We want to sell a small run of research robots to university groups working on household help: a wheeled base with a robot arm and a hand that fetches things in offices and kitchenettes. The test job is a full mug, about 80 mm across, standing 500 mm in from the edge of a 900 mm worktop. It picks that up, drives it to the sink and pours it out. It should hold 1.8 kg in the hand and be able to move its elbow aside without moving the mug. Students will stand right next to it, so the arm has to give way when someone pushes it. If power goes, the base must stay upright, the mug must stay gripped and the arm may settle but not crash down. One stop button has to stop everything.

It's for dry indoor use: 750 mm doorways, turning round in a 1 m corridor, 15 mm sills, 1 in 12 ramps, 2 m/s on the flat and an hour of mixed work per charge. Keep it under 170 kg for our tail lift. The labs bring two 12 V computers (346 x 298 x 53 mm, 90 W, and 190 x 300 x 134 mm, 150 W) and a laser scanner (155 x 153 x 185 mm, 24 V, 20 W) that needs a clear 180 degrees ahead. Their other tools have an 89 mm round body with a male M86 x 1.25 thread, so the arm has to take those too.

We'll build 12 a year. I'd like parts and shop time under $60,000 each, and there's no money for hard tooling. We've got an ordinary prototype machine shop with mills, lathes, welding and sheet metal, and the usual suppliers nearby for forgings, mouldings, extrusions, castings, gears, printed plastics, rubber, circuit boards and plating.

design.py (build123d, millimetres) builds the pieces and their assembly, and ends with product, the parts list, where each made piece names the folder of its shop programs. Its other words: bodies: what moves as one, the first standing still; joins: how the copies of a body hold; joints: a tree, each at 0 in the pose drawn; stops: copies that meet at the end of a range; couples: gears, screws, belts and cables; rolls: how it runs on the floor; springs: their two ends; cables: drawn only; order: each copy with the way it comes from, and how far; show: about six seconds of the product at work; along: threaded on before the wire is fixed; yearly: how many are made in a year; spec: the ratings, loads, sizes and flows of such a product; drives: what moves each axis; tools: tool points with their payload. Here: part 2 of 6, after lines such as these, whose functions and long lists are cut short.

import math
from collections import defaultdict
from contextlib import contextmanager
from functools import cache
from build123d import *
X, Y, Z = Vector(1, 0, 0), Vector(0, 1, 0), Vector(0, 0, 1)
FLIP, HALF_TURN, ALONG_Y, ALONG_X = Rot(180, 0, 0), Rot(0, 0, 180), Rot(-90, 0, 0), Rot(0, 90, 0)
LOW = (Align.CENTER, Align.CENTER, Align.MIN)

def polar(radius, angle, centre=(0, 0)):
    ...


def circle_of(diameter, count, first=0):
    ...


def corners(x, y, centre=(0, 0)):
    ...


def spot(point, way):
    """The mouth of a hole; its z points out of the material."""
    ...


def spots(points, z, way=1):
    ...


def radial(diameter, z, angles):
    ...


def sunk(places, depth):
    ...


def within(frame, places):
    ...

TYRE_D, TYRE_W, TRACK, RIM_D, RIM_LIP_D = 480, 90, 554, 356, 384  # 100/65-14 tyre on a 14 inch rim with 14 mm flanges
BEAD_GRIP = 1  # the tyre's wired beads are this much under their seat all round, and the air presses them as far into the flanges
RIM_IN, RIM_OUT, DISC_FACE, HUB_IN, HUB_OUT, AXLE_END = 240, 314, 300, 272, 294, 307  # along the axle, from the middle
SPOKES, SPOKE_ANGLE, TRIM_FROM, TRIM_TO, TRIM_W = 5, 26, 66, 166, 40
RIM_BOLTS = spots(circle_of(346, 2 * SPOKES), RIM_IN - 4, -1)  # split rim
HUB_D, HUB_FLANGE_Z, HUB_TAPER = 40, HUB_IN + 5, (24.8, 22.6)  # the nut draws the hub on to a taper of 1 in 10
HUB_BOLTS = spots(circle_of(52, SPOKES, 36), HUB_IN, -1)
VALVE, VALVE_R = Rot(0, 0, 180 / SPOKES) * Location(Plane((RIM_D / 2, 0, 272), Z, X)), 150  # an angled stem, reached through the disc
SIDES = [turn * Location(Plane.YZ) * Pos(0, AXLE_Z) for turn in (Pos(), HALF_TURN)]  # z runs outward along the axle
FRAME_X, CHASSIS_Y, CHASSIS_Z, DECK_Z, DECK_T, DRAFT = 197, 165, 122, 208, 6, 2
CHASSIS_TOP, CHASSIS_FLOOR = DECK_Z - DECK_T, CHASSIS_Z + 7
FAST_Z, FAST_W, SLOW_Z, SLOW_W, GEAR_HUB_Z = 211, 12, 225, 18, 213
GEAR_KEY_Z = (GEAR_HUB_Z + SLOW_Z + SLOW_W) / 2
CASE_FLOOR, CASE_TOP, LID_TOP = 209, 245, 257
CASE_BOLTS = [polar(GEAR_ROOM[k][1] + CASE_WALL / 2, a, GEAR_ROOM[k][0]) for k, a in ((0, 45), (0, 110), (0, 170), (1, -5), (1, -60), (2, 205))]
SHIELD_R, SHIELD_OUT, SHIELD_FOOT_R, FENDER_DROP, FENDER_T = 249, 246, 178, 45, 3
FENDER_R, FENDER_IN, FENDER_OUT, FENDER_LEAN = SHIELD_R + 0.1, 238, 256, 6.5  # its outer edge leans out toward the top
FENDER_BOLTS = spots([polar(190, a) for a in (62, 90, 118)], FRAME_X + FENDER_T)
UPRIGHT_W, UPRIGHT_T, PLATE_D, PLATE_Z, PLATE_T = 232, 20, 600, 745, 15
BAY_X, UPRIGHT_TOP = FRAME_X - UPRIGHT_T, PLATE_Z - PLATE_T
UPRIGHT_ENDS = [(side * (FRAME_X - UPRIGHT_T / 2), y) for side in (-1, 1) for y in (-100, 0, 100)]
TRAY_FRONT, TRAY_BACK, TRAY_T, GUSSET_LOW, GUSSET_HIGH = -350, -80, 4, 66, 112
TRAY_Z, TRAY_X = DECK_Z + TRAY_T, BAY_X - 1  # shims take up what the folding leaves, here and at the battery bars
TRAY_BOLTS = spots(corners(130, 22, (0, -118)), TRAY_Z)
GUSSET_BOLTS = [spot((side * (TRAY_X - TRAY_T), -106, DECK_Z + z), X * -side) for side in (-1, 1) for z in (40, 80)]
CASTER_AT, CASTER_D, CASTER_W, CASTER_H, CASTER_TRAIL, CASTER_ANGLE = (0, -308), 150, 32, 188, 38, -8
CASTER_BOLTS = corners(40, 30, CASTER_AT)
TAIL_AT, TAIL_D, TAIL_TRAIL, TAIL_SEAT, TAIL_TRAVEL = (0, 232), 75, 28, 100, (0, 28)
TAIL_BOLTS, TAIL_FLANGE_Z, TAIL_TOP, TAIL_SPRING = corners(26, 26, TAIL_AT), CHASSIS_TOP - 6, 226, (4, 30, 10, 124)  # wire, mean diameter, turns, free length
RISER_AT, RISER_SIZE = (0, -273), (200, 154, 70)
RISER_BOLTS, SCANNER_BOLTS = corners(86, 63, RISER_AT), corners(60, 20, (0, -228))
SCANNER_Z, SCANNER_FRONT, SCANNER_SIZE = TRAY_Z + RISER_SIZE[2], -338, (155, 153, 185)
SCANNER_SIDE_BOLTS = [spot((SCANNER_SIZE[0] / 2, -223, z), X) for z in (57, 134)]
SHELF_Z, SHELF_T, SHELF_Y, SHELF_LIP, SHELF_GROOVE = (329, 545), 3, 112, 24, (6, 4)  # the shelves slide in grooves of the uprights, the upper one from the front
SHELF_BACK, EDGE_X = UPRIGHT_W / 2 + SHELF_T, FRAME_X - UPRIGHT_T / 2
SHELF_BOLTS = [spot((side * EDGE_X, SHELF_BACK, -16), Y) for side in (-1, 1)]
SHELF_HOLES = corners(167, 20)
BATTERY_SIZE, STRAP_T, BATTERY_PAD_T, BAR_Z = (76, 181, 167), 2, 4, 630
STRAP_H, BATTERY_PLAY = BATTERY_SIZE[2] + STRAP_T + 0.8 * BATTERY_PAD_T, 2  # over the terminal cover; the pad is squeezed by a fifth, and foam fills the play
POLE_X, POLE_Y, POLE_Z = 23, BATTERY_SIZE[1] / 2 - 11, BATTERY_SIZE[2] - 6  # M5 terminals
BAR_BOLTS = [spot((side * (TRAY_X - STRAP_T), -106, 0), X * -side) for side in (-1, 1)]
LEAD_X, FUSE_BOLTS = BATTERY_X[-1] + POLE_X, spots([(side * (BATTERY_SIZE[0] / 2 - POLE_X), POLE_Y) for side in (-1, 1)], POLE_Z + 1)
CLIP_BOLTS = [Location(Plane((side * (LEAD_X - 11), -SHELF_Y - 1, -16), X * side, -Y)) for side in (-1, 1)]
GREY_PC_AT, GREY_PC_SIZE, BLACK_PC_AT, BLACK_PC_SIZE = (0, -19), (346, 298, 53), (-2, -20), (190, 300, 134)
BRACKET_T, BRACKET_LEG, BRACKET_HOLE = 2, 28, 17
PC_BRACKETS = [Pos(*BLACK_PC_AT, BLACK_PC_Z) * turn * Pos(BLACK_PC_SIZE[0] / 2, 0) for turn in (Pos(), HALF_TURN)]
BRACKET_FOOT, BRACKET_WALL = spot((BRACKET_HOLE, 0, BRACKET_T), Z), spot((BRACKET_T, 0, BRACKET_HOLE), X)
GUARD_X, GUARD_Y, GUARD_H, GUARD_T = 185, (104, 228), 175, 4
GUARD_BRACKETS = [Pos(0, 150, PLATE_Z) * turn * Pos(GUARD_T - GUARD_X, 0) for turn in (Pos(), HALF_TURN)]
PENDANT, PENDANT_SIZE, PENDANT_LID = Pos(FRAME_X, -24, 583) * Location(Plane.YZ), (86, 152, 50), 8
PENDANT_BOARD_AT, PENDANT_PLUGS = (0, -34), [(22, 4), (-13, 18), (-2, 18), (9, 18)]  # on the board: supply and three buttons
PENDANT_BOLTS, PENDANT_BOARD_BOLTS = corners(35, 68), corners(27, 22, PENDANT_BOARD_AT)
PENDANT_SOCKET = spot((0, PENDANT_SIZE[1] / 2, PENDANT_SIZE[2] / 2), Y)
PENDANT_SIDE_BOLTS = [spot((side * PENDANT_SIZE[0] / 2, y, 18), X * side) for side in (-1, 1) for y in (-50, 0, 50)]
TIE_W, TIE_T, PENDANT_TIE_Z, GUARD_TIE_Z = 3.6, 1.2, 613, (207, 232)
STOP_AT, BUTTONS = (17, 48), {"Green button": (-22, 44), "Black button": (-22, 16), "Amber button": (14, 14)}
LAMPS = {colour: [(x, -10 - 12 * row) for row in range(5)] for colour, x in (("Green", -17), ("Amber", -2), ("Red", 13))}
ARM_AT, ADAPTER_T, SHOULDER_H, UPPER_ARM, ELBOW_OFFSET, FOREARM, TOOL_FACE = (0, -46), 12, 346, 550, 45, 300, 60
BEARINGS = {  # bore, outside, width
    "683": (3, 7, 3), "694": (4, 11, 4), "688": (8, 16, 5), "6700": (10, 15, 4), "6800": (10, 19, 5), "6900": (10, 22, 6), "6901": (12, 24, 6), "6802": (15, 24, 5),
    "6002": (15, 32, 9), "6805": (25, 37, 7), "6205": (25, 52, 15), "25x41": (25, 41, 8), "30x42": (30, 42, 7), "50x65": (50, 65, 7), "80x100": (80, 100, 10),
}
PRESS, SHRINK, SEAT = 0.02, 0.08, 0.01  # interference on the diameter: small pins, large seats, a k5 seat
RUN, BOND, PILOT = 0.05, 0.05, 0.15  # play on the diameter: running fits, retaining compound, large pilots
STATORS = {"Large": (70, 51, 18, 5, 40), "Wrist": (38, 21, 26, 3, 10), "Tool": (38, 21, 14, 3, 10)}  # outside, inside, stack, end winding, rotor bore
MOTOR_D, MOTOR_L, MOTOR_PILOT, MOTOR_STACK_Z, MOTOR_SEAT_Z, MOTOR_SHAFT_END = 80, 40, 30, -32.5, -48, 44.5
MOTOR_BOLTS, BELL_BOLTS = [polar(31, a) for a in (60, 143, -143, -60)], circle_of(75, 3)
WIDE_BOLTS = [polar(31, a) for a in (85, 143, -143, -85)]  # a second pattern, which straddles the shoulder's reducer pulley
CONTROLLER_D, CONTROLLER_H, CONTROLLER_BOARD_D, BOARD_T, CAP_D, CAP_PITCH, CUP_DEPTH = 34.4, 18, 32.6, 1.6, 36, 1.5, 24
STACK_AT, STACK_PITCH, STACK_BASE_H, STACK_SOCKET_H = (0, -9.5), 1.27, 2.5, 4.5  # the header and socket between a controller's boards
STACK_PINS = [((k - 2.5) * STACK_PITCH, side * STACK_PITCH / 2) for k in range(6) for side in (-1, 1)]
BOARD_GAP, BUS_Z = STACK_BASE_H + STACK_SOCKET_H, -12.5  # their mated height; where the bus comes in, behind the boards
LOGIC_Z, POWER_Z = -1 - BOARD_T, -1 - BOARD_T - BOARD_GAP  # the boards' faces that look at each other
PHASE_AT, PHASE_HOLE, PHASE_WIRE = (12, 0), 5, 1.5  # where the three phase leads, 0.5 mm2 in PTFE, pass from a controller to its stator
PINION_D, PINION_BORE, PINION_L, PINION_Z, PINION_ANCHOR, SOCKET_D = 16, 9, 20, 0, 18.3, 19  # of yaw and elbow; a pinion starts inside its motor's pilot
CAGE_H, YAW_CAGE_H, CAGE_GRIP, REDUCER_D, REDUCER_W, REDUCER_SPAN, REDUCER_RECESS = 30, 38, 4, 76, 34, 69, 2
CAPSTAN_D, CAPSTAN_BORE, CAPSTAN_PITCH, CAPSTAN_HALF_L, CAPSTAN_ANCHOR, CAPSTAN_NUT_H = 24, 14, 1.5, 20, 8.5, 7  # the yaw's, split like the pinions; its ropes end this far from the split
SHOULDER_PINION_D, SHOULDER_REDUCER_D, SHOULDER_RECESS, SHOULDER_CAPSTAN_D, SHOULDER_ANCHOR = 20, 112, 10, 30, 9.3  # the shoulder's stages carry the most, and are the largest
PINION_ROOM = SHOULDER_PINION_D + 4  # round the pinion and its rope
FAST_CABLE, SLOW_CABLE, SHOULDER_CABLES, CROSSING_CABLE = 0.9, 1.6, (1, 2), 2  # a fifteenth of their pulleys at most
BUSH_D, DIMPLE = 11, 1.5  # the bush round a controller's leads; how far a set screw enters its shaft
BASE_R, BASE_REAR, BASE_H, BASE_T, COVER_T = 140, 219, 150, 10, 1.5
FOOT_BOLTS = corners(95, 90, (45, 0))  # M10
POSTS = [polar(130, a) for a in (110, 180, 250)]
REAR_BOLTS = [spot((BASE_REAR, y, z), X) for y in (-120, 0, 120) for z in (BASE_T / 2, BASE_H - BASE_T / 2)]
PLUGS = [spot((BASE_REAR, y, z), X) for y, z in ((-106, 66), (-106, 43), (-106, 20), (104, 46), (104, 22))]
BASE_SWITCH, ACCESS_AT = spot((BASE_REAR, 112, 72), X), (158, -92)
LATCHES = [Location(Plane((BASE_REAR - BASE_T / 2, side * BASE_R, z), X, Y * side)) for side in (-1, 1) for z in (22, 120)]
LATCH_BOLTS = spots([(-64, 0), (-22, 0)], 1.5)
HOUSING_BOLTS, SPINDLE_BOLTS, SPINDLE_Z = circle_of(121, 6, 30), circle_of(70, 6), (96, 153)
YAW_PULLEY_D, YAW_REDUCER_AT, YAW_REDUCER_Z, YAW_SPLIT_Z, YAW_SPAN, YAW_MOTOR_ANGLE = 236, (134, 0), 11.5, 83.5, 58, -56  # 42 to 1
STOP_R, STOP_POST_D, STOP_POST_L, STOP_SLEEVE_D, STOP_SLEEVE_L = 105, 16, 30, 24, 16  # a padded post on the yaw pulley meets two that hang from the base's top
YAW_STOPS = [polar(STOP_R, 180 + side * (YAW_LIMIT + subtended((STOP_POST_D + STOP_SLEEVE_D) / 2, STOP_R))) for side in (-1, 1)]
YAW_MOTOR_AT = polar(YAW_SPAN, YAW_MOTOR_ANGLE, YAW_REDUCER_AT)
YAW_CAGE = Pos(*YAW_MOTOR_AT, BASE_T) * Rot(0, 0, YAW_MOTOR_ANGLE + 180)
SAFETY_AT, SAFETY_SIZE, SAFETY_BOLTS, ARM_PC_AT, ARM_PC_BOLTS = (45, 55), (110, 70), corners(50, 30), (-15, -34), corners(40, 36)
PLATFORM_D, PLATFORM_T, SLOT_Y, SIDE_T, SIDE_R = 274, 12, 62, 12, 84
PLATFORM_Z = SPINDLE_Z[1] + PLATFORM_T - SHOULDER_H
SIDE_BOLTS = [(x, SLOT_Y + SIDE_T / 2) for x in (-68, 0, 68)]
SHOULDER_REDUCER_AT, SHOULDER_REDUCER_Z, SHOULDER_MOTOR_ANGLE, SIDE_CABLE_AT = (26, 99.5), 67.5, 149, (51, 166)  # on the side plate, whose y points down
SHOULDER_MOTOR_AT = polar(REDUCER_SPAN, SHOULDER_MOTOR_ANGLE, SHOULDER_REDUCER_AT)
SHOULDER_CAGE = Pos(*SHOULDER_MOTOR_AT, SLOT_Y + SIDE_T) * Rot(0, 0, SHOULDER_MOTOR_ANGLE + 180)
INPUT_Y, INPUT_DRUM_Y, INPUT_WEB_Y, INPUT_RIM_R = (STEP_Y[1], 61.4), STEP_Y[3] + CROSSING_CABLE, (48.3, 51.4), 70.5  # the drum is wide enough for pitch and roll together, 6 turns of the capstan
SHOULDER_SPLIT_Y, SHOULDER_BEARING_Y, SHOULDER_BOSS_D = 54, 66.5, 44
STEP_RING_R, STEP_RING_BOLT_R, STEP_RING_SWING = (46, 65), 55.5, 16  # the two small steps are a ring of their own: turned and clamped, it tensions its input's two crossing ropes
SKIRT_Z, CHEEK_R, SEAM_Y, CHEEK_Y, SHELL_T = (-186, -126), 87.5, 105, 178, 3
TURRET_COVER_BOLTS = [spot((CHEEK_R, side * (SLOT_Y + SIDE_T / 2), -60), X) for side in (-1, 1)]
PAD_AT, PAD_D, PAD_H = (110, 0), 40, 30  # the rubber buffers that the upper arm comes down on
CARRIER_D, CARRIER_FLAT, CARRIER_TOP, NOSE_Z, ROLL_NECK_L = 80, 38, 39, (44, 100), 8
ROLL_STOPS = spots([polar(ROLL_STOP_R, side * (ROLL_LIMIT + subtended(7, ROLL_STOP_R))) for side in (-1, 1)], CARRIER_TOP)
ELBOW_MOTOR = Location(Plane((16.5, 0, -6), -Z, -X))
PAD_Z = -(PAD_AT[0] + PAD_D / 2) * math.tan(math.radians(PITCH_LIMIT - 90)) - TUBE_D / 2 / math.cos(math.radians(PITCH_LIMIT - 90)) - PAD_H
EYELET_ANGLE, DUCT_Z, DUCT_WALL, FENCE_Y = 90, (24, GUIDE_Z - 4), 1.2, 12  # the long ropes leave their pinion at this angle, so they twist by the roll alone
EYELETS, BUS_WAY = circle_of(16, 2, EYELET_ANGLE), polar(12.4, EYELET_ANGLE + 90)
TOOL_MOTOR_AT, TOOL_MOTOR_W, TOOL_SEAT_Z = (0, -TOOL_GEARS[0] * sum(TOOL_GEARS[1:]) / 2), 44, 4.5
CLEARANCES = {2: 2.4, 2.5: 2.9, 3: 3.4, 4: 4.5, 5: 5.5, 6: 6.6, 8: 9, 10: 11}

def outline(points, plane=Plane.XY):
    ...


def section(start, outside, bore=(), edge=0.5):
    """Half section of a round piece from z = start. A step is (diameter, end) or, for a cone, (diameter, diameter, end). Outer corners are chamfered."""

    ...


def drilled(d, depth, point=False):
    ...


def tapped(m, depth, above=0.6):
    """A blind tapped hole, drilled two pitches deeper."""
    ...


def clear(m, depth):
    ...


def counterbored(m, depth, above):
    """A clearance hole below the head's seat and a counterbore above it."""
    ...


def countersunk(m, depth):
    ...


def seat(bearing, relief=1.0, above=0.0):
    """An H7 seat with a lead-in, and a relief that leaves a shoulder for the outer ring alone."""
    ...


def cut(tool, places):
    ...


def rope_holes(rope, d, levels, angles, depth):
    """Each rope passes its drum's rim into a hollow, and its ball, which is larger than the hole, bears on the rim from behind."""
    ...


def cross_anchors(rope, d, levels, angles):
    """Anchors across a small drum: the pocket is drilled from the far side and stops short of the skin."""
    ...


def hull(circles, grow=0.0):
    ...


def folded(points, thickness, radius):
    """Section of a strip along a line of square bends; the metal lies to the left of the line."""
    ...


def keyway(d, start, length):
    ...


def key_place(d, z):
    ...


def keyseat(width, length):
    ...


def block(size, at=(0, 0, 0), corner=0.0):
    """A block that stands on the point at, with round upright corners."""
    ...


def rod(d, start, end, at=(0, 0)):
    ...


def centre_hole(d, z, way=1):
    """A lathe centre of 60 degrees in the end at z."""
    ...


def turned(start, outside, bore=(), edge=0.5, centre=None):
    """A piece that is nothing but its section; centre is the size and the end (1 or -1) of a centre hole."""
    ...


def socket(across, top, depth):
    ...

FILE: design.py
def make_axle():
    large, small = (d + 0.1 for d in HUB_TAPER)  # a millimetre further in than the hub's ends
    with BuildPart() as axle:
        revolve(section(200, [(15 + SEAT, CASE_FLOOR), (19, CASE_FLOOR + 1), (34, GEAR_HUB_Z), (28 - PRESS, CASE_TOP), (25 + SEAT, HUB_IN - 1), (large, small, HUB_OUT - 1), (16, AXLE_END)]), Axis.Z)
        centre_hole(5, AXLE_END)
        cut(keyseat(8, 28), [key_place(28, GEAR_KEY_Z)])
        cut(keyseat(6, 16), [key_place(24, (HUB_IN + HUB_OUT) / 2)])
    return axle.part


def wheel_casting(stock=0.0):
    """The wheel before its hub is bored; stock lies on the hub's face, the rim's inner edge and the beads' seat, where it gives the draft."""
    lip, seat_r = RIM_LIP_D / 2, RIM_D / 2
    profile = [(0, HUB_FLANGE_Z - stock), (33, HUB_FLANGE_Z - stock), (35, DISC_FACE - 8), (164, DISC_FACE - 8), (166.5, DISC_FACE - 11), (169, RIM_IN - stock), (seat_r + stock / 2, RIM_IN - stock),
               (seat_r + 1.1 * stock, RIM_OUT - 8), (lip, RIM_OUT - 8), (lip - 1, RIM_OUT - 2), (lip - 4, RIM_OUT), (175, RIM_OUT), (170, DISC_FACE), (48, DISC_FACE), (30, DISC_FACE + 5), (22, DISC_FACE + 5),
               (HUB_D / 2, HUB_OUT + 3), (0, HUB_OUT + 3)]
    with BuildPart() as wheel:
        with BuildSketch(Plane.XZ) as half:
            add(outline(profile))
            fillet([v for v in half.vertices() if v.Y == DISC_FACE - 8], 4)
        revolve(axis=Axis.Z)
        with BuildSketch(Plane.XY.offset(DISC_FACE)):  # a shallow pocket round each spoke trim
            with PolarLocations((TRIM_FROM + TRIM_TO) / 2 - 6, SPOKES):
                RectangleRounded(TRIM_TO - TRIM_FROM + 16, TRIM_W + 6, 12)
        extrude(amount=-3, taper=15, mode=Mode.SUBTRACT)
        fillet([e for e in wheel.edges(Select.LAST) if abs(e.center().Z - DISC_FACE + 3) < 0.01], 2)
    return wheel.part


def make_wheel():
    with BuildPart() as wheel:
        add(wheel_casting())
        add(rod(HUB_D, HUB_IN, HUB_OUT + 3), mode=Mode.SUBTRACT)
        cut(tapped(6, 14), sunk(HUB_BOLTS, HUB_FLANGE_Z - HUB_IN))
        cut(tapped(4, 11), sunk(RIM_BOLTS, 4))
        cut(drilled(8.5, 13), [VALVE])
        cut(drilled(20, 9), spots([polar(VALVE_R, 180 / SPOKES)], DISC_FACE))
    return wheel.part


def make_wheel_hub():  # steel, since the taper would split the casting
    with BuildPart() as hub:
        revolve(section(HUB_IN, [(68, HUB_FLANGE_Z), (HUB_D - RUN, HUB_OUT)], [(*HUB_TAPER, HUB_OUT)]), Axis.Z)
        add(keyway(24, HUB_IN, HUB_OUT - HUB_IN), mode=Mode.SUBTRACT)
        cut(countersunk(6, HUB_FLANGE_Z - HUB_IN), HUB_BOLTS)
    return hub.part


def make_tyre_valve():
    bend = VALVE_R - RIM_D / 2
    with BuildPart() as valve:
        add([rod(8.5, bend - 4, -1.2), Pos(0, 0, bend) * ALONG_X * bore_tool(0, [(7.7, 9), (9.5, 18)])])
    return valve.part


def make_rim_ring():
    with BuildPart() as ring:
        add(rod(RIM_LIP_D, RIM_IN - 4, RIM_IN))
        chamfer(ring.edges().sort_by(Axis.Z)[-1], 2)  # eases the edge that the tyre bears on
        Hole(168)
        cut(clear(4, 4), RIM_BOLTS)
    return ring.part


def make_spoke_trim():
    with BuildPart() as trim:
        with BuildSketch(Plane.XZ):
            with BuildLine():
                Polyline((TRIM_TO, 5), (TRIM_TO, 0), (TRIM_FROM, 0), (TRIM_FROM, 3))
                ThreePointArc((TRIM_FROM, 3), (TRIM_TO - 40, 11), (TRIM_TO, 5))
            make_face()
        extrude(amount=TRIM_W / 2, both=True)
        add(block((TRIM_TO - TRIM_FROM, TRIM_W, 12), ((TRIM_FROM + TRIM_TO) / 2, 0, 0), 11), mode=Mode.INTERSECT)
    return trim.part


def make_tyre():
    r, mid, half, lip = TYRE_D / 2, TRACK / 2, TYRE_W / 2, RIM_LIP_D / 2 + 0.5
    bead, inner, outer = RIM_D / 2 - BEAD_GRIP, RIM_IN - BEAD_GRIP, RIM_OUT - 8 + BEAD_GRIP
    with BuildPart() as tyre:
        with BuildSketch(Plane.XZ):
            with BuildLine():
                Polyline((lip, inner), (bead, inner), (bead, outer), (lip, outer), (lip, RIM_OUT))
                ThreePointArc((lip, RIM_OUT), (r - 35, mid + half), (r - 11, mid + 32))
                ThreePointArc((r - 11, mid + 32), (r, mid), (r - 11, mid - 32))
                ThreePointArc((r - 11, mid - 32), (r - 35, mid - half), (lip, inner))
            make_face()
            with Locations((r - 31, mid)):
                RectangleRounded(40, 62, 18, mode=Mode.SUBTRACT)  # air
            with Locations((r, mid - 12), (r, mid + 12)):
                Rectangle(10, 3, mode=Mode.SUBTRACT)  # tread grooves
        revolve(axis=Axis.Z)
        cut(Solid.make_box(8, 3, 24, Plane((-3, -1.5, -12))), [Rot(0, 0, 10 * k + 2.5 * side) * Pos(r - 7.5, 0, mid + side * 26) * Rot(0, -side * 26, 0) * Rot(side * 25, 0, 0) for k in range(36) for side in (-1, 1)])
    return tyre.part


def shield_line():
    """The outside of the dish behind a wheel; its rim has 2 degrees of draft."""
    with BuildLine() as line:
        FilletPolyline((SHIELD_FOOT_R, FRAME_X), (207, FRAME_X), (SHIELD_R - 0.75, SHIELD_OUT - 21), (SHIELD_R, SHIELD_OUT), radius=18)
    return line.wire()


def make_wheel_shield():
    with BuildPart() as shield:
        with BuildSketch(Plane.XZ):
            with BuildLine():
                offset(shield_line(), FENDER_T, side=Side.LEFT)
            make_face()
        revolve(axis=Axis.Z)
        split(bisect_by=Plane.XZ.offset(FENDER_DROP), keep=Keep.BOTTOM)
        split(bisect_by=Plane.XY.offset(SHIELD_OUT), keep=Keep.BOTTOM)
        cut(clear(5, FENDER_T), FENDER_BOLTS)
    return shield.part


def make_fender():
    with BuildPart() as fender:
        ring = section(FENDER_IN, [(2 * (FENDER_R + FENDER_T), TRACK)], [(2 * FENDER_R, TRACK)], 0)
        revolve(Rot(0, 0, -(drop := math.degrees(math.asin(FENDER_DROP / FENDER_R)))) * ring, Axis.Z, 180 + 2 * drop)
        split(bisect_by=Plane.XY.offset(FENDER_OUT).rotated((FENDER_LEAN, 0, 0)), keep=Keep.BOTTOM)
    return fender.part


def make_upright():
    side = SIDES[0]
    with BuildPart() as upright:
        add(block((UPRIGHT_T, UPRIGHT_W, UPRIGHT_TOP - DECK_Z), (BAY_X + UPRIGHT_T / 2, 0, DECK_Z)))
        with BuildSketch(Plane.YZ.offset(BAY_X)):  # lightening pockets
            with Locations((0, 372), (0, 477)):
                RectangleRounded(UPRIGHT_W - 32, 56, 11)
            with Locations((0, 690)):
                RectangleRounded(UPRIGHT_W - 32, 40, 11)
        extrude(amount=UPRIGHT_T - 5, mode=Mode.SUBTRACT)
        cut(tapped(6, 16), spots(UPRIGHT_ENDS[3:], DECK_Z, -1) + spots(UPRIGHT_ENDS[3:], UPRIGHT_TOP))
        cut(tapped(6, 13), within(side, spots(CASE_BOLTS[:3], FRAME_X)))
        cut(tapped(5, 11), within(side, sunk(FENDER_BOLTS, FENDER_T)))
        cut(tapped(5, 12), sunk(GUSSET_BOLTS[2:] + within(HALF_TURN, GUSSET_BOLTS[:2]), TRAY_T + BAY_X - TRAY_X))
        cut(block((2 * SHELF_GROOVE[0], UPRIGHT_W, SHELF_GROOVE[1])), [Pos(BAY_X, 0, z - SHELF_T) for z in SHELF_Z])
        cut(tapped(5, 12), [Pos(0, 0, z) * p for z in SHELF_Z for p in sunk([SHELF_BOLTS[1], HALF_TURN * SHELF_BOLTS[0]], SHELF_T)])
        cut(tapped(5, 12), within(Pos(0, 0, BAR_Z), sunk([BAR_BOLTS[1], HALF_TURN * BAR_BOLTS[0]], STRAP_T + BAY_X - TRAY_X)))
        cut(clear(4, UPRIGHT_T), within(PENDANT, spots(PENDANT_BOLTS, 0)))
        cut(drilled(13, UPRIGHT_T), within(PENDANT, spots([(0, 0)], 0)))  # for the pendant's cable
    return upright.part


def make_top_plate():
    with BuildPart() as plate:
        add(rod(PLATE_D, UPRIGHT_TOP, PLATE_Z))
        cut(countersunk(6, PLATE_T), spots(UPRIGHT_ENDS, PLATE_Z))
        cut(clear(10, PLATE_T), within(Pos(*ARM_AT), spots(FOOT_BOLTS, PLATE_Z)))
        cut(drilled(4, PLATE_T), sunk([place * BRACKET_FOOT for place in GUARD_BRACKETS], BRACKET_T))
        cut(drilled(SOCKET_D, PLATE_T), within(Pos(*ARM_AT), spots([YAW_MOTOR_AT], PLATE_Z)))  # for tensioning the yaw
        cut(drilled(180, PLATE_T), spots([ARM_AT], PLATE_Z))  # lightening hole under the arm
    return plate.part


def make_tray():
    top = DECK_Z + GUSSET_HIGH + 12
    with BuildPart() as tray:
        extrude(Plane.XZ.offset(-TRAY_BACK) * folded([(-TRAY_X, top), (-TRAY_X, DECK_Z), (TRAY_X, DECK_Z), (TRAY_X, top)], TRAY_T, 6), TRAY_BACK - TRAY_FRONT, -Y)
        slope = [(TRAY_FRONT, DECK_Z), (TRAY_BACK, DECK_Z), (TRAY_BACK, DECK_Z + 92), (-118, DECK_Z + 92), (-118, DECK_Z + GUSSET_HIGH), (-185, DECK_Z + GUSSET_HIGH), (TRAY_FRONT, DECK_Z + GUSSET_LOW)]
        extrude(outline(slope, Plane.YZ), BAY_X, both=True, mode=Mode.INTERSECT)
        cut(clear(6, TRAY_T), TRAY_BOLTS + spots(RISER_BOLTS, TRAY_Z))
        cut(clear(8, TRAY_T), spots(CASTER_BOLTS, TRAY_Z))
        cut(clear(5, TRAY_T), GUSSET_BOLTS)
    return tray.part


def make_caster_block():
    with BuildPart() as pad:
        add(block((104, 84, DECK_Z - CASTER_H), (*CASTER_AT, CASTER_H), 8))
        cut(drilled(8, DECK_Z - CASTER_H), spots(CASTER_BOLTS, DECK_Z))
        cut(drilled(50, DECK_Z - CASTER_H), spots([CASTER_AT], DECK_Z))
    return pad.part


def make_caster_plate():
    with BuildPart() as plate:
        add(block((100, 82, 3), (0, 0, CASTER_H - 3), 8))
        revolve(section(CASTER_H - 26, [(18, CASTER_H - 23.1), (12, CASTER_H - 9), (56, CASTER_H - 3)]), Axis.Z)
        cut(clear(8, 3), within(Pos(0, -CASTER_AT[1]), spots(CASTER_BOLTS, CASTER_H)))
    return plate.part


def make_caster_fork():
    top, axle, inner = CASTER_H - 9.1, CASTER_D / 2, CASTER_W / 2 + 4
    with BuildPart() as fork:
        extrude(Plane.YZ * folded([(-inner, 40), (-inner, top - 13.9), (inner, top - 13.9), (inner, 40)], 3, 5), 70, both=True)
        extrude(Plane.XZ * hull([((CASTER_TRAIL, axle), 15), ((0, top - 25), 31), ((0, top - 60), 26)]), 40, both=True, mode=Mode.INTERSECT)
        add(rod(60, top - 12, top))
        add(rod(12.2, top - 15, top), mode=Mode.SUBTRACT)
        axis = Pos(CASTER_TRAIL, 0, axle) * ALONG_Y
        add([axis * rod(10, -inner - 13, inner + 13), axis * socket(16, inner + 10, 7), axis * socket(16, -inner - 3, 7)])
    return fork.part


def make_caster_wheel():
    half = CASTER_W / 2
    return turned(-half - 3.9, [(24, -half + 2), (78, 84, -half + 4), (84, half - 4), (84, 78, half - 2), (24, half + 3.9)], [(10.1, half + 3.9)])


def make_caster_tread():
    with BuildPart() as tread:
        revolve(section(-CASTER_W / 2, [(CASTER_D, CASTER_W / 2)], [(84, CASTER_W / 2)], 0), Axis.Z)
        fillet(tread.edges().filter_by(GeomType.CIRCLE).sort_by(SortBy.RADIUS)[-2:], 12)
    return tread.part


def make_tail_plate():
    with BuildPart() as plate:
        add([block((70, 70, CHASSIS_TOP - TAIL_FLANGE_Z), (0, 0, TAIL_FLANGE_Z), 8), rod(25, TAIL_SEAT + TAIL_TRAVEL[1], TAIL_TOP)])
        add(rod(20.1, TAIL_SEAT, TAIL_TOP), mode=Mode.SUBTRACT)
        cut(drilled(6, CHASSIS_TOP - TAIL_FLANGE_Z), within(Pos(0, -TAIL_AT[1]), spots(TAIL_BOLTS, CHASSIS_TOP)))
    return plate.part


def make_tail_stem():
    return turned(TAIL_SEAT - 20, [(18, TAIL_SEAT - 17.1), (12, TAIL_SEAT - 6), (56, TAIL_SEAT), (20, TAIL_TOP), (25, TAIL_TOP + 4)])


def make_tail_spring():
    wire, d, turns, _ = TAIL_SPRING
    length = TAIL_FLANGE_Z - TAIL_SEAT
    coil = Edge.make_helix(length / turns, length, d / 2)
    with BuildPart() as spring:
        with BuildSketch(Plane(coil @ 0, z_dir=coil % 0)):
            Circle(wire / 2)
        sweep(path=coil, is_frenet=True)
        add(rod(2 * d, 0, length), mode=Mode.INTERSECT)  # ground ends
    return spring.part


def make_tail_fork():
    axle, under = TAIL_D / 2, TAIL_SEAT - 17
    with BuildPart() as fork:
        extrude(Plane.YZ * folded([(-16.1, 20), (-16.1, under), (16.1, under), (16.1, 20)], 3, 3), 50, both=True)
        extrude(Plane.XZ * hull([((TAIL_TRAIL, axle), 11), ((0, under - 8), 25)]), 25, both=True, mode=Mode.INTERSECT)
        add(rod(56, under + 2, TAIL_SEAT - 6.1))
        add(rod(12.1, under - 1, TAIL_SEAT), mode=Mode.SUBTRACT)
        add(Pos(TAIL_TRAIL, 0, axle) * ALONG_Y * rod(8, -24, 24))
    return fork.part


def make_tail_wheel():
    return turned(-16, [(18, -12.5), (TAIL_D, 12.5), (18, 16)], [(8.1, 16)], 2)


def make_scanner_riser():
    w, deep, high = RISER_SIZE
    with BuildPart() as riser:
        add(block(RISER_SIZE, (*RISER_AT, TRAY_Z), 4))
        add([block((w - 52, deep - 7, high - 10), (*RISER_AT, TRAY_Z), 11)], mode=Mode.SUBTRACT)
        cut(tapped(6, 16), spots(RISER_BOLTS, TRAY_Z, -1))
        cut(clear(6, 10), spots(SCANNER_BOLTS, SCANNER_Z))
    return riser.part


def make_scanner_body():
    w, deep, high = SCANNER_SIZE
    back = SCANNER_FRONT + deep
    with BuildPart() as body:
        add(block((w, deep, 72), (0, SCANNER_FRONT + deep / 2, high - 72), 5))
        add(block((w, 68, high), (0, back - 34, 0), 5))
        chamfer(body.edges().group_by(Axis.Z)[-1], 3)
        add(block((w, deep, 12), (0, SCANNER_FRONT + deep / 2, 0), 30))
        add([block((100, 46, 30), (0, back - 21, high - 30)), block((50, 26, 16), (0, SCANNER_FRONT + 11, high - 16)), block((46, 44, 1), (8, SCANNER_FRONT + 56, high - 1))], mode=Mode.SUBTRACT)
        add(block((w, 1, 72), (0, back - 68, high - 72)) - block((w - 2, 1, 71), (0, back - 68, high - 72)), mode=Mode.SUBTRACT)  # seam
        cut(drilled(6, 12), spots(SCANNER_BOLTS, 0, -1) + SCANNER_SIDE_BOLTS)
    return body.part


def make_scanner_window():
    with BuildPart() as window:
        revolve(section(12, [(132, 146, SCANNER_SIZE[2] - 72)]), Axis.Z)
        add(block((150, 80, 120), (0, 47, 0)), mode=Mode.SUBTRACT)
    return window.part


def make_scanner_plugs():
    with BuildPart() as plugs:
        add([block((47, 40, 27), (x, 0, 0), 4) for x in (-25, 25)] + [block((96, 38, 8))])
    return plugs.part


def make_scanner_lamps():
    with BuildPart() as lamps:
        add(block((49, 23, 15), corner=3))
        chamfer(lamps.edges().group_by(Axis.Z)[-1], 2)
        add([rod(4, 15, 16, (x, 2)) for x in (-12, 0, 12)])
    return lamps.part


def make_shelf():
    with BuildPart() as shelf:
        along = [(SHELF_BACK, -SHELF_LIP), (SHELF_BACK, 0), (-SHELF_Y, 0), (-SHELF_Y, -SHELF_LIP)]
        extrude(Plane.YZ * folded(along, SHELF_T, 4), BAY_X - 5, both=True)
        add(block((2 * (BAY_X + SHELF_GROOVE[0] - 1), 2 * (SHELF_Y - 10), SHELF_T), (0, 0, -SHELF_T), 3))  # runs in the grooves
        add(block((2 * FRAME_X - 2, SHELF_T, SHELF_LIP - 9), (0, SHELF_BACK - SHELF_T / 2, -SHELF_LIP)))  # ears
        cut(clear(4, SHELF_T), spots(SHELF_HOLES + corners(130, 80), 0))
        cut(clear(5, SHELF_T), SHELF_BOLTS)
        cut(drilled(4, SHELF_T), sunk(CLIP_BOLTS, 1))
    return shelf.part


def make_battery():
    w, deep, high = BATTERY_SIZE
    with BuildPart() as battery:
        add(block((w, deep, high - 18), corner=4))
        add(block((w, deep - 44, high), corner=4))
        add([block((12, 12, 12), (x, POLE_Y, POLE_Z - 12)) for x in (-POLE_X, POLE_X)])  # terminals
        cut(drilled(5, 10), spots([(-POLE_X, POLE_Y), (POLE_X, POLE_Y)], POLE_Z))
    return battery.part


def make_battery_fuse():  # the link in the middle of the string
    with BuildPart() as fuse:
        add([block((41, 12, 1), (0, POLE_Y, POLE_Z), 2), block((16, 12, 8), (0, POLE_Y, POLE_Z - 4))])
        cut(clear(5, 1), FUSE_BOLTS)
    return fuse.part


def make_terminal_cover():
    top, back = BATTERY_SIZE[2], BATTERY_SIZE[1] / 2 + 5
    with BuildPart() as cover:
        extrude(Plane.YZ * folded([(-30, top), (back, top), (back, top - 26)], STRAP_T, 3), 2 * BATTERY_SIZE[0], both=True)
        cut(drilled(8, STRAP_T), [spot((side * LEAD_X, back + STRAP_T, POLE_Z - 6), Y) for side in (-1, 1)])
    return cover.part


def make_lead_clip():
    with BuildPart() as clip:
        add([block((16, 10, 1), (3, 0, -1)), Pos(11, 0, 3.1) * ALONG_Y * rod(8.2, -5, 5)])
        add(Pos(11, 0, 3.1) * ALONG_Y * rod(6.1, -5, 5), mode=Mode.SUBTRACT)
        cut(clear(4, 1), [Pos()])
    return clip.part


def make_battery_strap():
    x = 2 * (BATTERY_SIZE[0] + BATTERY_PLAY)
    with BuildPart() as strap:
        extrude(Plane.XZ * folded([(-x - 17, 0), (-x, 0), (-x, STRAP_H), (x, STRAP_H), (x, 0), (x + 17, 0)], STRAP_T, 2), 30, both=True)
        cut(clear(4, STRAP_T), spots(SHELF_HOLES, STRAP_T))
    return strap.part


def make_battery_pad():
    with BuildPart() as pad:
        add(block((4 * BATTERY_SIZE[0] - 10, 56, BATTERY_PAD_T), corner=3))
    return pad.part


def make_foam_pad(gap):  # squeezed by a third
    with BuildPart() as foam:
        add(block((50, 18, 1.5 * gap)))
    return foam.part


def make_battery_bar():
    face, end = -BATTERY_SIZE[1] / 2 - BATTERY_PLAY, -UPRIGHT_W / 2
    with BuildPart() as bar:
        extrude(folded([(TRAY_X, end), (TRAY_X, face), (-TRAY_X, face), (-TRAY_X, end)], STRAP_T, 2), 11, both=True)
        cut(clear(5, STRAP_T), BAR_BOLTS)
    return bar.part


def make_grey_computer():
    w, deep, high = GREY_PC_SIZE
    with BuildPart() as computer:
        add(block(GREY_PC_SIZE, (*GREY_PC_AT, 0), 3))
        front = GREY_PC_AT[1] - deep / 2
        add(block((w - 12, 2, high - 12), (0, front, 6)), mode=Mode.SUBTRACT)
        add(spot((126, front + 1, 22), -Y) * rod(9, 0, 3))  # power lamp
        cut(drilled(4, 9), spots(corners(130, 80), 0, -1) + within(Pos(0, 0, -SHELF_Z[0]), sunk([p * BRACKET_FOOT for p in PC_BRACKETS], BRACKET_T)))
    return computer.part


def make_black_computer():
    w, deep, high = BLACK_PC_SIZE
    with BuildPart() as computer:
        add(block(BLACK_PC_SIZE, corner=6))
        add([block((150, 2, 26), (0, -deep / 2, high - 36)), block((150, 2, 3), (0, -deep / 2, 40))], mode=Mode.SUBTRACT)  # drive door, seam
        add([spot((x, -deep / 2, 74), -Y) * rod(10, 0, 2) for x in (-48, -18, 12, 42)])  # buttons
        cut(drilled(4, 9), [spot((side * w / 2, 0, BRACKET_HOLE), X * side) for side in (-1, 1)])
    return computer.part


def make_router():
    with BuildPart() as router:
        add(block((150, 52, 26), corner=8))
        chamfer(router.edges().group_by(Axis.Z)[-1], 3)
    return router.part


def make_bracket():
    with BuildPart() as bracket:
        extrude(Plane.XZ * folded([(0, BRACKET_LEG), (0, 0), (BRACKET_LEG, 0)], BRACKET_T, 2), 20, both=True)
        cut(clear(4, BRACKET_T), [BRACKET_FOOT, BRACKET_WALL])
    return bracket.part


def make_guard():
    near, far = GUARD_Y
    with BuildPart() as guard:
        extrude(folded([(GUARD_X, near), (GUARD_X, far), (-GUARD_X, far), (-GUARD_X, near)], GUARD_T, 10), GUARD_H, Z)
        cut(clear(4, GUARD_T), within(Pos(0, 0, -PLATE_Z), sunk([p * BRACKET_WALL for p in GUARD_BRACKETS], BRACKET_T)))
    return guard.part


def make_pendant_box():
    w, long, high = PENDANT_SIZE
    with BuildPart() as box:
        add(block(PENDANT_SIZE, corner=5))
        add(block((w - 8, long - 28, high - PENDANT_LID), corner=8.5), mode=Mode.SUBTRACT)
        cut(tapped(4, 12), spots(PENDANT_BOLTS, 0, -1))
        cut(drilled(16.2, PENDANT_LID), spots([STOP_AT, *BUTTONS.values()], high))  # 16 mm panel switches
        cut(drilled(4.5, PENDANT_LID), spots(sum(LAMPS.values(), []), high))
        cut(tapped(2.5, 4.5), spots(PENDANT_BOARD_BOLTS, high - PENDANT_LID, -1))
        cut(drilled(12, 14), [PENDANT_SOCKET])
        cut(drilled(3, 5), PENDANT_SIDE_BOLTS)
    return box.part


def make_pendant_board():
    with BuildPart() as board:
        add(block((62, 56, BOARD_T), corner=2))
        cut(drilled(2.7, BOARD_T), within(Pos(*PENDANT_BOARD_AT).inverse(), spots(PENDANT_BOARD_BOLTS, BOARD_T)))
    return board.part


def make_stop_button():
    with BuildPart() as button:
        revolve(section(-30, [(16, 0), (22, 9), (14, 13), (30, 19), (30, 20, 24)]), Axis.Z)
    return button.part


def make_push_button():
    with BuildPart() as button:
        add([rod(16, -28, 0), block((18, 22, 6), corner=2)])
    return button.part


def make_light_pipe():
    return turned(-PENDANT_LID - 3, [(4.5 + SHRINK, 0), (6, 3, 1.5)], edge=0.3)  # over its crush ribs


def make_pendant_socket():
    return turned(-14, [(12, 0), (20, 24)])


def cable_tie(circles):
    with BuildPart() as band:
        extrude(hull(circles, TIE_T), TIE_W / 2, both=True)
        extrude(hull(circles), TIE_W / 2, both=True, mode=Mode.SUBTRACT)
    return band.part

def make_pendant_tie():
    w, _, high = PENDANT_SIZE
    y, half = PENDANT.position.Y, UPRIGHT_W / 2
    return cable_tie([(at, 0.05) for at in ((BAY_X, -half), (FRAME_X, -half), (FRAME_X + high, y - w / 2), (FRAME_X + high, y + w / 2), (FRAME_X, half), (BAY_X, half))])


# ---------------------------------------------------------------- pieces: motors and their controllers


def make_stator(kind):
    d, bore, stack, ends, _ = STATORS[kind]
    return turned(-ends, [(d - 5, 0), (d, stack), (d - 5, stack + ends)], [(bore + 2, 0), (bore, stack), (bore + 2, stack + ends)], 0)


def make_rotor(kind):
    _, bore, stack, _, shaft = STATORS[kind]
    over = 2 if kind == "Large" else 1
    return turned(-over, [(bore - 1.2, stack + over)], [(shaft, stack + over)], 0)


def controller_bore(z):
    """Steps from the cap's thread (M36 x 1.5) past the controller's shoulder at z to the rear bearing's seat."""
    return [(CAP_D, z - CONTROLLER_H - 0.5), (CAP_D - CAP_PITCH, z), (30, z + 3), (13, z + 4.5), (16, z + 9.5)]


def bore_tool(start, steps):
    return Solid.revolve(section(start, steps, edge=0), 360, Axis.Z)


def make_motor_housing():
    stack_top = MOTOR_STACK_Z + STATORS["Large"][2]
    with BuildPart() as housing:
        revolve(section(-MOTOR_L, [(MOTOR_D, 0), (MOTOR_PILOT - 0.03, 2)], [(70 + BOND, stack_top), (67.5, -8), (24, -2), (20, PINION_Z - 0.5), (PINION_ROOM, 2)]), Axis.Z)
        cut(drilled(4, 8), spots(sorted({*MOTOR_BOLTS, *WIDE_BOLTS}), 0))
        cut(tapped(2.5, 7), spots(BELL_BOLTS, -MOTOR_L, -1))
    return housing.part


def make_motor_bell():
    with BuildPart() as bell:
        revolve(section(MOTOR_SEAT_Z - CUP_DEPTH, [(40, -MOTOR_L - 5), (MOTOR_D, -MOTOR_L), (70, -38.5)], controller_bore(MOTOR_SEAT_Z)), Axis.Z)
        cut(clear(2.5, 5), spots(BELL_BOLTS, -MOTOR_L - 5, -1))
        cut(drilled(BUSH_D, 5), radial(41, MOTOR_SEAT_Z + BUS_Z, [0]))  # supply and bus
        cut(drilled(PHASE_HOLE, 8.5), spots([PHASE_AT], MOTOR_SEAT_Z + 9.5))  # phase leads
    return bell.part


def make_motor_shaft():
    return turned(MOTOR_SEAT_Z + 3.5, [(8, -38.5), (10, -34.5), (40 - BOND, -12.5), (43, -11), (15, -8), (12, PINION_Z), (PINION_BORE - PRESS, PINION_Z + 2 * PINION_L - 3), (8, MOTOR_SHAFT_END)], centre=(3, 1))


def drum_half(d, bore, length, rope, *anchors):
    """Half of a split drum. Turning it against the other half tensions the two ropes of its stage; a nut clamps it. The shaft shuts its ball in."""
    with BuildPart() as half:
        revolve(section(0, [(d, length)], [(bore, length)], 0.3), Axis.Z)
        cross_anchors(rope, d, anchors, (90, 0))
    return half.part


def make_pinion_half():
    return drum_half(PINION_D, PINION_BORE, PINION_L, FAST_CABLE, PINION_ANCHOR)


def make_shoulder_pinion_half():
    return drum_half(SHOULDER_PINION_D, PINION_BORE, PINION_L, SHOULDER_CABLES[0], PINION_ANCHOR)


def loose_capstan(d, rope, anchor_z):
    with BuildPart() as half:
        add(drum_half(d, CAPSTAN_BORE + RUN, CAPSTAN_HALF_L, rope, anchor_z))
        cut(drilled(3.1, d), radial(d, CAPSTAN_HALF_L - 4, [0]))  # for a hook spanner
    return half.part


def make_capstan_half():
    return loose_capstan(CAPSTAN_D, SLOW_CABLE, CAPSTAN_ANCHOR)


def make_shoulder_capstan_half():
    return loose_capstan(SHOULDER_CAPSTAN_D, SHOULDER_CABLES[1], SHOULDER_ANCHOR)


def make_controller_shell():
    with BuildPart() as shell:
        revolve(section(-CONTROLLER_H, [(CONTROLLER_D, 0)], [(CONTROLLER_BOARD_D + 0.2, POWER_Z), (30, LOGIC_Z), (CONTROLLER_BOARD_D + 0.2, 0)], 0), Axis.Z)
        cut(drilled(9, 5), radial(CONTROLLER_D + 1, BUS_Z, [0]))
        cut(drilled(4.5, 5), radial(CONTROLLER_D + 1, -TOOL_SEAT_Z - 0.6, [90]))  # for the lead that comes along the wrist's pitch axis
    return shell.part


def round_board(d, holes=(), hole_d=3.2):
    with BuildPart() as board:
        Cylinder(d / 2, BOARD_T, align=LOW)
        for at in holes:
            add(rod(hole_d, 0, BOARD_T, at), mode=Mode.SUBTRACT)
    return board.part


def make_logic_board():
    return round_board(CONTROLLER_BOARD_D, [PHASE_AT], 4.4)


def make_power_board():
    return round_board(CONTROLLER_BOARD_D, [(0, 13.3)], 3.6)  # the hole lets a bus's cores through to the plug on its back


def make_stacking_header():
    with BuildPart() as header:
        add(block((6 * STACK_PITCH, 3.4, STACK_BASE_H), (0, 0, -STACK_BASE_H)))
        add([block((0.4, 0.4, 3), (*at, -STACK_BASE_H - 3)) for at in STACK_PINS])
    return header.part


def make_stacking_socket():  # its contact springs are left out
    with BuildPart() as body:
        add(block((6 * STACK_PITCH + 0.4, 3.1, STACK_SOCKET_H)))
        add([block((0.5, 0.5, 3.5), (*at, STACK_SOCKET_H - 3.5)) for at in STACK_PINS], mode=Mode.SUBTRACT)
    return body.part


def make_lead_bush():
    """Insulates the phase leads, and clocks the controller by its logic board."""
    return turned(-3.5, [(4.3, 3), (PHASE_HOLE - BOND, 6)], [(3.4, 6)], 0)


def make_controller_cap():
    with BuildPart() as cap:
        revolve(section(-CUP_DEPTH, [(CAP_D, -CONTROLLER_H - 1)], [(BUSH_D, -CONTROLLER_H - 1)]), Axis.Z)
        cut(drilled(3.1, 5), spots(circle_of(22, 2), -CONTROLLER_H - 1))  # for a pin spanner
    return cap.part


def stage_room(pinion_at, reducer_at):
    """What the shoulder's first stage and its ropes take up."""
    return hull([(reducer_at, SHOULDER_REDUCER_D / 2 + 2), (pinion_at, PINION_ROOM / 2 + 1)])


def make_motor_cage():
    with BuildPart() as cage:
        with BuildSketch():
            Circle(MOTOR_D / 2 - 2)
            Circle(MOTOR_PILOT / 2, mode=Mode.SUBTRACT)
        extrude(amount=CAGE_H)
        extrude(stage_room((0, 0), (REDUCER_SPAN, 0)), CAGE_H - 2, Z, mode=Mode.SUBTRACT)  # a lid stays all round the motor's pilot
        cut(clear(4, CAGE_H), spots(WIDE_BOLTS, CAGE_H))
    return cage.part


def make_yaw_cage():
    with BuildPart() as cage:
        with BuildSketch():
            Circle(MOTOR_D / 2 - 2)
            Circle(MOTOR_PILOT / 2, mode=Mode.SUBTRACT)
            with Locations((YAW_SPAN, 0)):
                Circle(REDUCER_D / 2 + 3, mode=Mode.SUBTRACT)
            Polygon((0, -12), (40, -37.5), (40, 37.5), (0, 12), align=None, mode=Mode.SUBTRACT)  # the cables' way
        extrude(amount=YAW_CAGE_H)
        cut(clear(4, YAW_CAGE_H), spots(MOTOR_BOLTS, YAW_CAGE_H))
    return cage.part


def set_screw_hole(hub, rim, z, angle=0, m=4, length=9):
    """A radial hole, tapped for the last length before the shaft."""
    tool = [drilled(m, rim / 2)] + [drilled(CLEARANCES[m], (rim - hub) / 2 - length, True)] * (rim - hub > 24)
    add([radial(rim, z, [angle])[0] * t for t in tool], mode=Mode.SUBTRACT)


def make_reducer_pulley():
    with BuildPart() as pulley:
        revolve(section(0, [(REDUCER_D, REDUCER_W)], [(32, REDUCER_RECESS), (12, REDUCER_W)]), Axis.Z)
        cut(drilled(15, REDUCER_W), spots(circle_of(REDUCER_D - 23, 4, 45), REDUCER_W))
        add(keyway(12, 0, REDUCER_W), mode=Mode.SUBTRACT)
        set_screw_hole(12, REDUCER_D, REDUCER_W / 2, 180)
        rope_holes(FAST_CABLE, REDUCER_D, (2, REDUCER_W - 2), (45, 225), 6)
    return pulley.part


def make_shoulder_reducer_pulley():
    d = SHOULDER_REDUCER_D
    with BuildPart() as pulley:
        revolve(section(0, [(d, REDUCER_W)], [(d - 12, SHOULDER_RECESS), (12, REDUCER_W)]), Axis.Z)
        cut(drilled(24, REDUCER_W), spots(circle_of(d - 38, 6, 30), REDUCER_W))
        add(keyway(12, 0, REDUCER_W), mode=Mode.SUBTRACT)
        set_screw_hole(12, d, (SHOULDER_RECESS + REDUCER_W) / 2, 180, 6, 12)
        rope_holes(SHOULDER_CABLES[0], d, (2, REDUCER_W - 2), (30, 210), 8.5)
    return pulley.part


# ---------------------------------------------------------------- pieces: the arm's base


def base_plate(radius, z):
    with BuildSketch(Plane.XY.offset(z)) as plan:
        Circle(radius)
        Rectangle(BASE_REAR - BASE_T, 2 * radius, align=(Align.MIN, Align.CENTER))
    return plan.sketch


def make_adapter_plate():
    with BuildPart() as adapter:
        add(block((BASE_REAR + 143, 2 * BASE_R, ADAPTER_T), ((BASE_REAR - 143) / 2, 0, -ADAPTER_T), 3))
        cut(clear(10, ADAPTER_T), spots(FOOT_BOLTS, 0))
        cut(drilled(180, ADAPTER_T), spots([(0, 0)], 0))
        cut(drilled(SOCKET_D, ADAPTER_T), spots([YAW_MOTOR_AT], 0))
    return adapter.part


def make_base_floor():
    with BuildPart() as floor:
        extrude(base_plate(BASE_R - COVER_T, 0), BASE_T)
        cut(drilled(10, BASE_T), spots(FOOT_BOLTS, BASE_T))
        cut(countersunk(5, BASE_T), spots(POSTS, 0, -1))
        cut(seat("6900"), spots([YAW_REDUCER_AT], BASE_T))
        cut(drilled(SOCKET_D, BASE_T), spots([YAW_MOTOR_AT], BASE_T))  # a socket reaches the pinion's nut from below
        cut(counterbored(4, 6, 4), within(YAW_CAGE, spots(MOTOR_BOLTS, -6, -1)))
        cut(drilled(3, BASE_T), within(Pos(*SAFETY_AT), spots(SAFETY_BOLTS, BASE_T)) + within(Pos(*ARM_PC_AT), spots(ARM_PC_BOLTS, BASE_T)))
        cut(tapped(4, 12), sunk(REAR_BOLTS[::2], BASE_T))
    return floor.part


def make_base_top():
    with BuildPart() as top:
        extrude(base_plate(BASE_R, BASE_H - BASE_T), BASE_T)
        cut(drilled(110, BASE_T), spots([(0, 0)], BASE_H))
        cut(countersunk(5, BASE_T), spots(POSTS + HOUSING_BOLTS, BASE_H))
        cut(countersunk(6, BASE_T), spots(YAW_STOPS, BASE_H))
        cut(seat("6900"), spots([YAW_REDUCER_AT], BASE_H - BASE_T, -1))
        cut(drilled(50, BASE_T), spots([ACCESS_AT], BASE_H))
        cut(tapped(4, 12), sunk(REAR_BOLTS[1::2], BASE_T))
    return top.part


def make_access_plug():
    return turned(-8, [(50 + SHRINK, 0), (56, 52, 1.5)])


def make_base_rear():
    with BuildPart() as rear:
        add(block((BASE_T, 2 * BASE_R, BASE_H), (BASE_REAR - BASE_T / 2, 0, 0)))
        cut(countersunk(4, BASE_T), REAR_BOLTS)
        cut(drilled(16, BASE_T), PLUGS)
        cut(drilled(16.2, BASE_T), [BASE_SWITCH])
        cut(tapped(3, 6), LATCHES)
    return rear.part


def make_base_post():
    with BuildPart() as post:
        revolve(section(BASE_T, [(12, BASE_H - BASE_T)]), Axis.Z)
        cut(tapped(5, 12), spots([(0, 0)], BASE_T, -1) + spots([(0, 0)], BASE_H - BASE_T))
    return post.part


def make_base_cover():
    with BuildPart() as cover:
        extrude(base_plate(BASE_R, 0), BASE_H - BASE_T)
        extrude(base_plate(BASE_R - COVER_T, 0), BASE_H - BASE_T, mode=Mode.SUBTRACT)
        cut(clear(3, COVER_T), [latch * p for latch in LATCHES for p in sunk(LATCH_BOLTS, 1.5)])
    return cover.part


def make_latch():
    with BuildPart() as latch:
        add([block((56, 20, 1.5), (-43, 0, 0), 3), block((26, 11, 1.5), (-8, 0, 0), 3)])  # base and strap
        extrude(outline([(-58, 1.5), (-28, 1.5), (-28, 6), (-36, 10), (-48, 10), (-58, 4)], Plane.XZ), 8, both=True)  # lever
        add(Pos(-38, 0, 6) * ALONG_Y * rod(5, -10, 10))
        cut(clear(3, 1.5), LATCH_BOLTS + spots([(0, 0)], 1.5))
    return latch.part


def make_plug():
    with BuildPart() as plug:
        revolve(section(-BASE_T, [(16, 0), (21, 26), (21, 14, 31)]), Axis.Z)
        add(Pos(0, 0, 18) * ALONG_X * bore_tool(0, [(15, 12), (15, 11, 36)]))  # boot
    return plug.part


def make_yaw_housing():
    with BuildPart() as housing:
        revolve(section(98, [(110, 132), (132, BASE_H - BASE_T), (110 - PILOT, BASE_H)], [(100, 108), (94, 140), (100, BASE_H)]), Axis.Z)
        cut(drilled(5, 8), spots(HOUSING_BOLTS, BASE_H - BASE_T))
    return housing.part


def make_yaw_spindle():
    low, high = SPINDLE_Z
    with BuildPart() as spindle:
        revolve(section(low - 3, [(59.97, low + 2), (80, BASE_H), (86, high), (59.97, high + 3)], [(52, high + 3)]), Axis.Z)
        cut(tapped(5, 13), spots(SPINDLE_BOLTS, low + 2, -1) + spots(SPINDLE_BOLTS, high))
    return spindle.part


def make_yaw_pulley():
    web = SPINDLE_Z[0]
    with BuildPart() as pulley:
        revolve(section(web - 34, [(YAW_PULLEY_D, web), (86, web + 2)], [(YAW_PULLEY_D - 10, web - 8), (60, web + 2)]), Axis.Z)
        cut(clear(5, 10), spots(SPINDLE_BOLTS, web + 2))
        cut(drilled(52, 8), spots(circle_of(156, 6, 30), web))
        cut(countersunk(6, 8), spots([(STOP_R, 0)], web - 8, -1))
        cut(drilled(5.5, 8), spots([polar(YAW_PULLEY_D / 2 - 9, 330)], web))
        rope_holes(SLOW_CABLE, YAW_PULLEY_D, (YAW_SPLIT_Z - CAPSTAN_ANCHOR, YAW_SPLIT_Z + CAPSTAN_ANCHOR), (30, 330), 8)
    return pulley.part


def make_yaw_capstan():
    nut = YAW_SPLIT_Z + CAPSTAN_HALF_L
    with BuildPart() as capstan:
        revolve(section(4, [(10, BASE_T), (12 - PRESS, YAW_REDUCER_Z + REDUCER_W), (CAPSTAN_D, YAW_SPLIT_Z), (CAPSTAN_BORE, nut + 9), (12, BASE_H - BASE_T), (10, 146)]), Axis.Z)
        centre_hole(4, 146)
        cut(keyseat(4, 16), [key_place(12, YAW_REDUCER_Z + REDUCER_W / 2)])
        cross_anchors(SLOW_CABLE, CAPSTAN_D, [YAW_SPLIT_Z - CAPSTAN_ANCHOR], [90])
    return capstan.part


def make_stop_post():
    with BuildPart() as post:
        revolve(section(0, [(STOP_POST_D, STOP_POST_L)]), Axis.Z)
        cut(tapped(6, 14), spots([(0, 0)], 0, -1))
    return post.part


def make_safety_board():
    with BuildPart() as board:
        add(block((*SAFETY_SIZE, BOARD_T), corner=2))
        cut(drilled(3.2, BOARD_T), spots(SAFETY_BOLTS, BOARD_T))
    return board.part


def make_arm_computer():
    with BuildPart() as computer:
        add([block((90, 96, 3)), block((66, 90, 26))])
        cut(clear(3, 3), spots(ARM_PC_BOLTS, 3))
    return computer.part


# ---------------------------------------------------------------- pieces: turret and shoulder


def make_platform():
    with BuildPart() as platform:
        revolve(section(PLATFORM_Z - PLATFORM_T, [(PLATFORM_D, PLATFORM_Z)], [(60, PLATFORM_Z)], 1), Axis.Z)
        cut(clear(5, PLATFORM_T), spots(SPINDLE_BOLTS, PLATFORM_Z))
        cut(countersunk(6, PLATFORM_T), [turn * p for turn in (Pos(), HALF_TURN) for p in spots([*SIDE_BOLTS, PAD_AT], PLATFORM_Z - PLATFORM_T, -1)])
    return platform.part


def make_pad_post():
    with BuildPart() as post:
        revolve(section(PLATFORM_Z, [(24, PAD_Z - 6), (PAD_D - 4, PAD_Z)]), Axis.Z)
        cut(tapped(6, 15), spots([(0, 0)], PLATFORM_Z, -1))
        cut(tapped(8, 14), spots([(0, 0)], PAD_Z))
    return post.part


def make_side_plate():
    (x, y), floor = SHOULDER_REDUCER_AT, SHOULDER_REDUCER_Z - 0.5
    with BuildPart() as plate:
        with BuildSketch(Plane.XY.offset(SLOT_Y)):
            Circle(SIDE_R)
            Rectangle(2 * SIDE_R, -PLATFORM_Z, align=(Align.CENTER, Align.MIN))
        extrude(amount=SIDE_T)
        cut(seat("30x42", SIDE_T), spots([(0, 0)], SLOT_Y, -1))
        cut(seat("6700", 2), spots([(-x, y)], SLOT_Y, -1))
        cut(counterbored(4, CAGE_GRIP, SIDE_T - CAGE_GRIP), within(SHOULDER_CAGE, spots(WIDE_BOLTS, -CAGE_GRIP, -1)))
        extrude(Pos(0, 0, floor) * stage_room(SHOULDER_MOTOR_AT, SHOULDER_REDUCER_AT), SIDE_T, Z, mode=Mode.SUBTRACT)  # the first stage lies sunk
        add(block((20, 50, SIDE_T), (SIDE_R, y, floor)), mode=Mode.SUBTRACT)  # its pocket opens at the edge
        add(rod(SHOULDER_BOSS_D, SLOT_Y, SLOT_Y + SIDE_T, (x, y)))
        cut(seat("6901", SIDE_T), spots([(x, y)], SHOULDER_BEARING_Y, -1))
        add(rod(SHOULDER_CAPSTAN_D + 6, SLOT_Y, SHOULDER_BEARING_Y, (x, y)), mode=Mode.SUBTRACT)  # the capstan's last turns lie in the plate
        cut(drilled(9, SIDE_T), spots([(0, -STEP_RING_BOLT_R)], SLOT_Y + SIDE_T))  # a key reaches the step ring's screws
        cut(drilled(PINION_ROOM, SIDE_T), spots([SHOULDER_MOTOR_AT], SLOT_Y, -1))  # the pinion ends here, and a socket reaches its nut from the slot
        cut(drilled(22, SIDE_T), spots([SIDE_CABLE_AT], SLOT_Y + SIDE_T))  # cable way
        cut(tapped(6, 15), within(ALONG_Y.inverse(), spots(SIDE_BOLTS, PLATFORM_Z, -1)))
        cut(tapped(3, 8), within(ALONG_Y.inverse(), sunk([TURRET_COVER_BOLTS[1], HALF_TURN * TURRET_COVER_BOLTS[0]], CHEEK_R - SIDE_R)))
    return plate.part


def make_shoulder_capstan():
    nut, pulley = SHOULDER_SPLIT_Y - CAPSTAN_HALF_L, SHOULDER_REDUCER_Z + SHOULDER_RECESS
    end, hub_l = -SLOT_Y - BEARINGS["6700"][2], REDUCER_W - SHOULDER_RECESS
    with BuildPart() as capstan:
        steps = [(10, -SLOT_Y), (12, nut - 9), (CAPSTAN_BORE, SHOULDER_SPLIT_Y), (SHOULDER_CAPSTAN_D, SHOULDER_BEARING_Y - 0.3), (15, SHOULDER_BEARING_Y), (12 + SEAT, pulley), (12 - PRESS, pulley + hub_l)]
        revolve(section(end, steps, edge=0.3), Axis.Z)
        centre_hole(4, end, -1)
        cut(keyseat(4, 20), [key_place(12, pulley + hub_l / 2)])
        cross_anchors(SHOULDER_CABLES[1], SHOULDER_CAPSTAN_D, [SHOULDER_SPLIT_Y + SHOULDER_ANCHOR], [90])
    return capstan.part


def make_carrier():
    low, high = NOSE_Z
    with BuildPart() as carrier:
        revolve(section(-low, [(CARRIER_D, CARRIER_TOP), (54, low), (50, high), (45.5, high + 2), (48, high + 7)], [(30, high + 7)]), Axis.Z)
        add([block((90, 10, 2 * low), (0, side * (CARRIER_FLAT + 5), -low - 2)) for side in (-1, 1)], mode=Mode.SUBTRACT)
        add(block((40, 90, low + 37), (ELBOW_MOTOR.position.X + 20, 0, -low - 2)), mode=Mode.SUBTRACT)  # the elbow motor's face
        add([ALONG_Y * rod(26, -CARRIER_FLAT, CARRIER_FLAT), ELBOW_MOTOR * rod(MOTOR_PILOT, 0, 3), ELBOW_MOTOR * rod(22, 0, 60)], mode=Mode.SUBTRACT)
        cut(counterbored(4, 32, 30), within(ELBOW_MOTOR, spots(MOTOR_BOLTS, 32)))
        cut(tapped(4, 9), ROLL_STOPS)
    return carrier.part


def make_rope_duct():  # the elbow's long ropes run inside it, and the bus in a groove outside it
    d, (low, high), length = 29.7, DUCT_Z, 104
    groove = [(BUS_WAY, 2.2), (polar(20, EYELET_ANGLE + 90), 2.2)]
    with BuildPart() as duct:
        add(rod(d, low, high))
        add(rod(d - 2 * DUCT_WALL, low, high), mode=Mode.SUBTRACT)
        extrude(Pos(0, 0, low) * hull(groove, DUCT_WALL), length + DUCT_WALL, Z)
        add(rod(d, low, high), mode=Mode.INTERSECT)
        extrude(Pos(0, 0, low) * hull(groove), length, Z, mode=Mode.SUBTRACT)
    return duct.part


def make_trunnion():
    return turned(CARRIER_FLAT - 14, [(26 + PRESS, CARRIER_FLAT), (32, INPUT_Y[0]), (30, SLOT_Y + 8)], [(20, SLOT_Y + 8)])
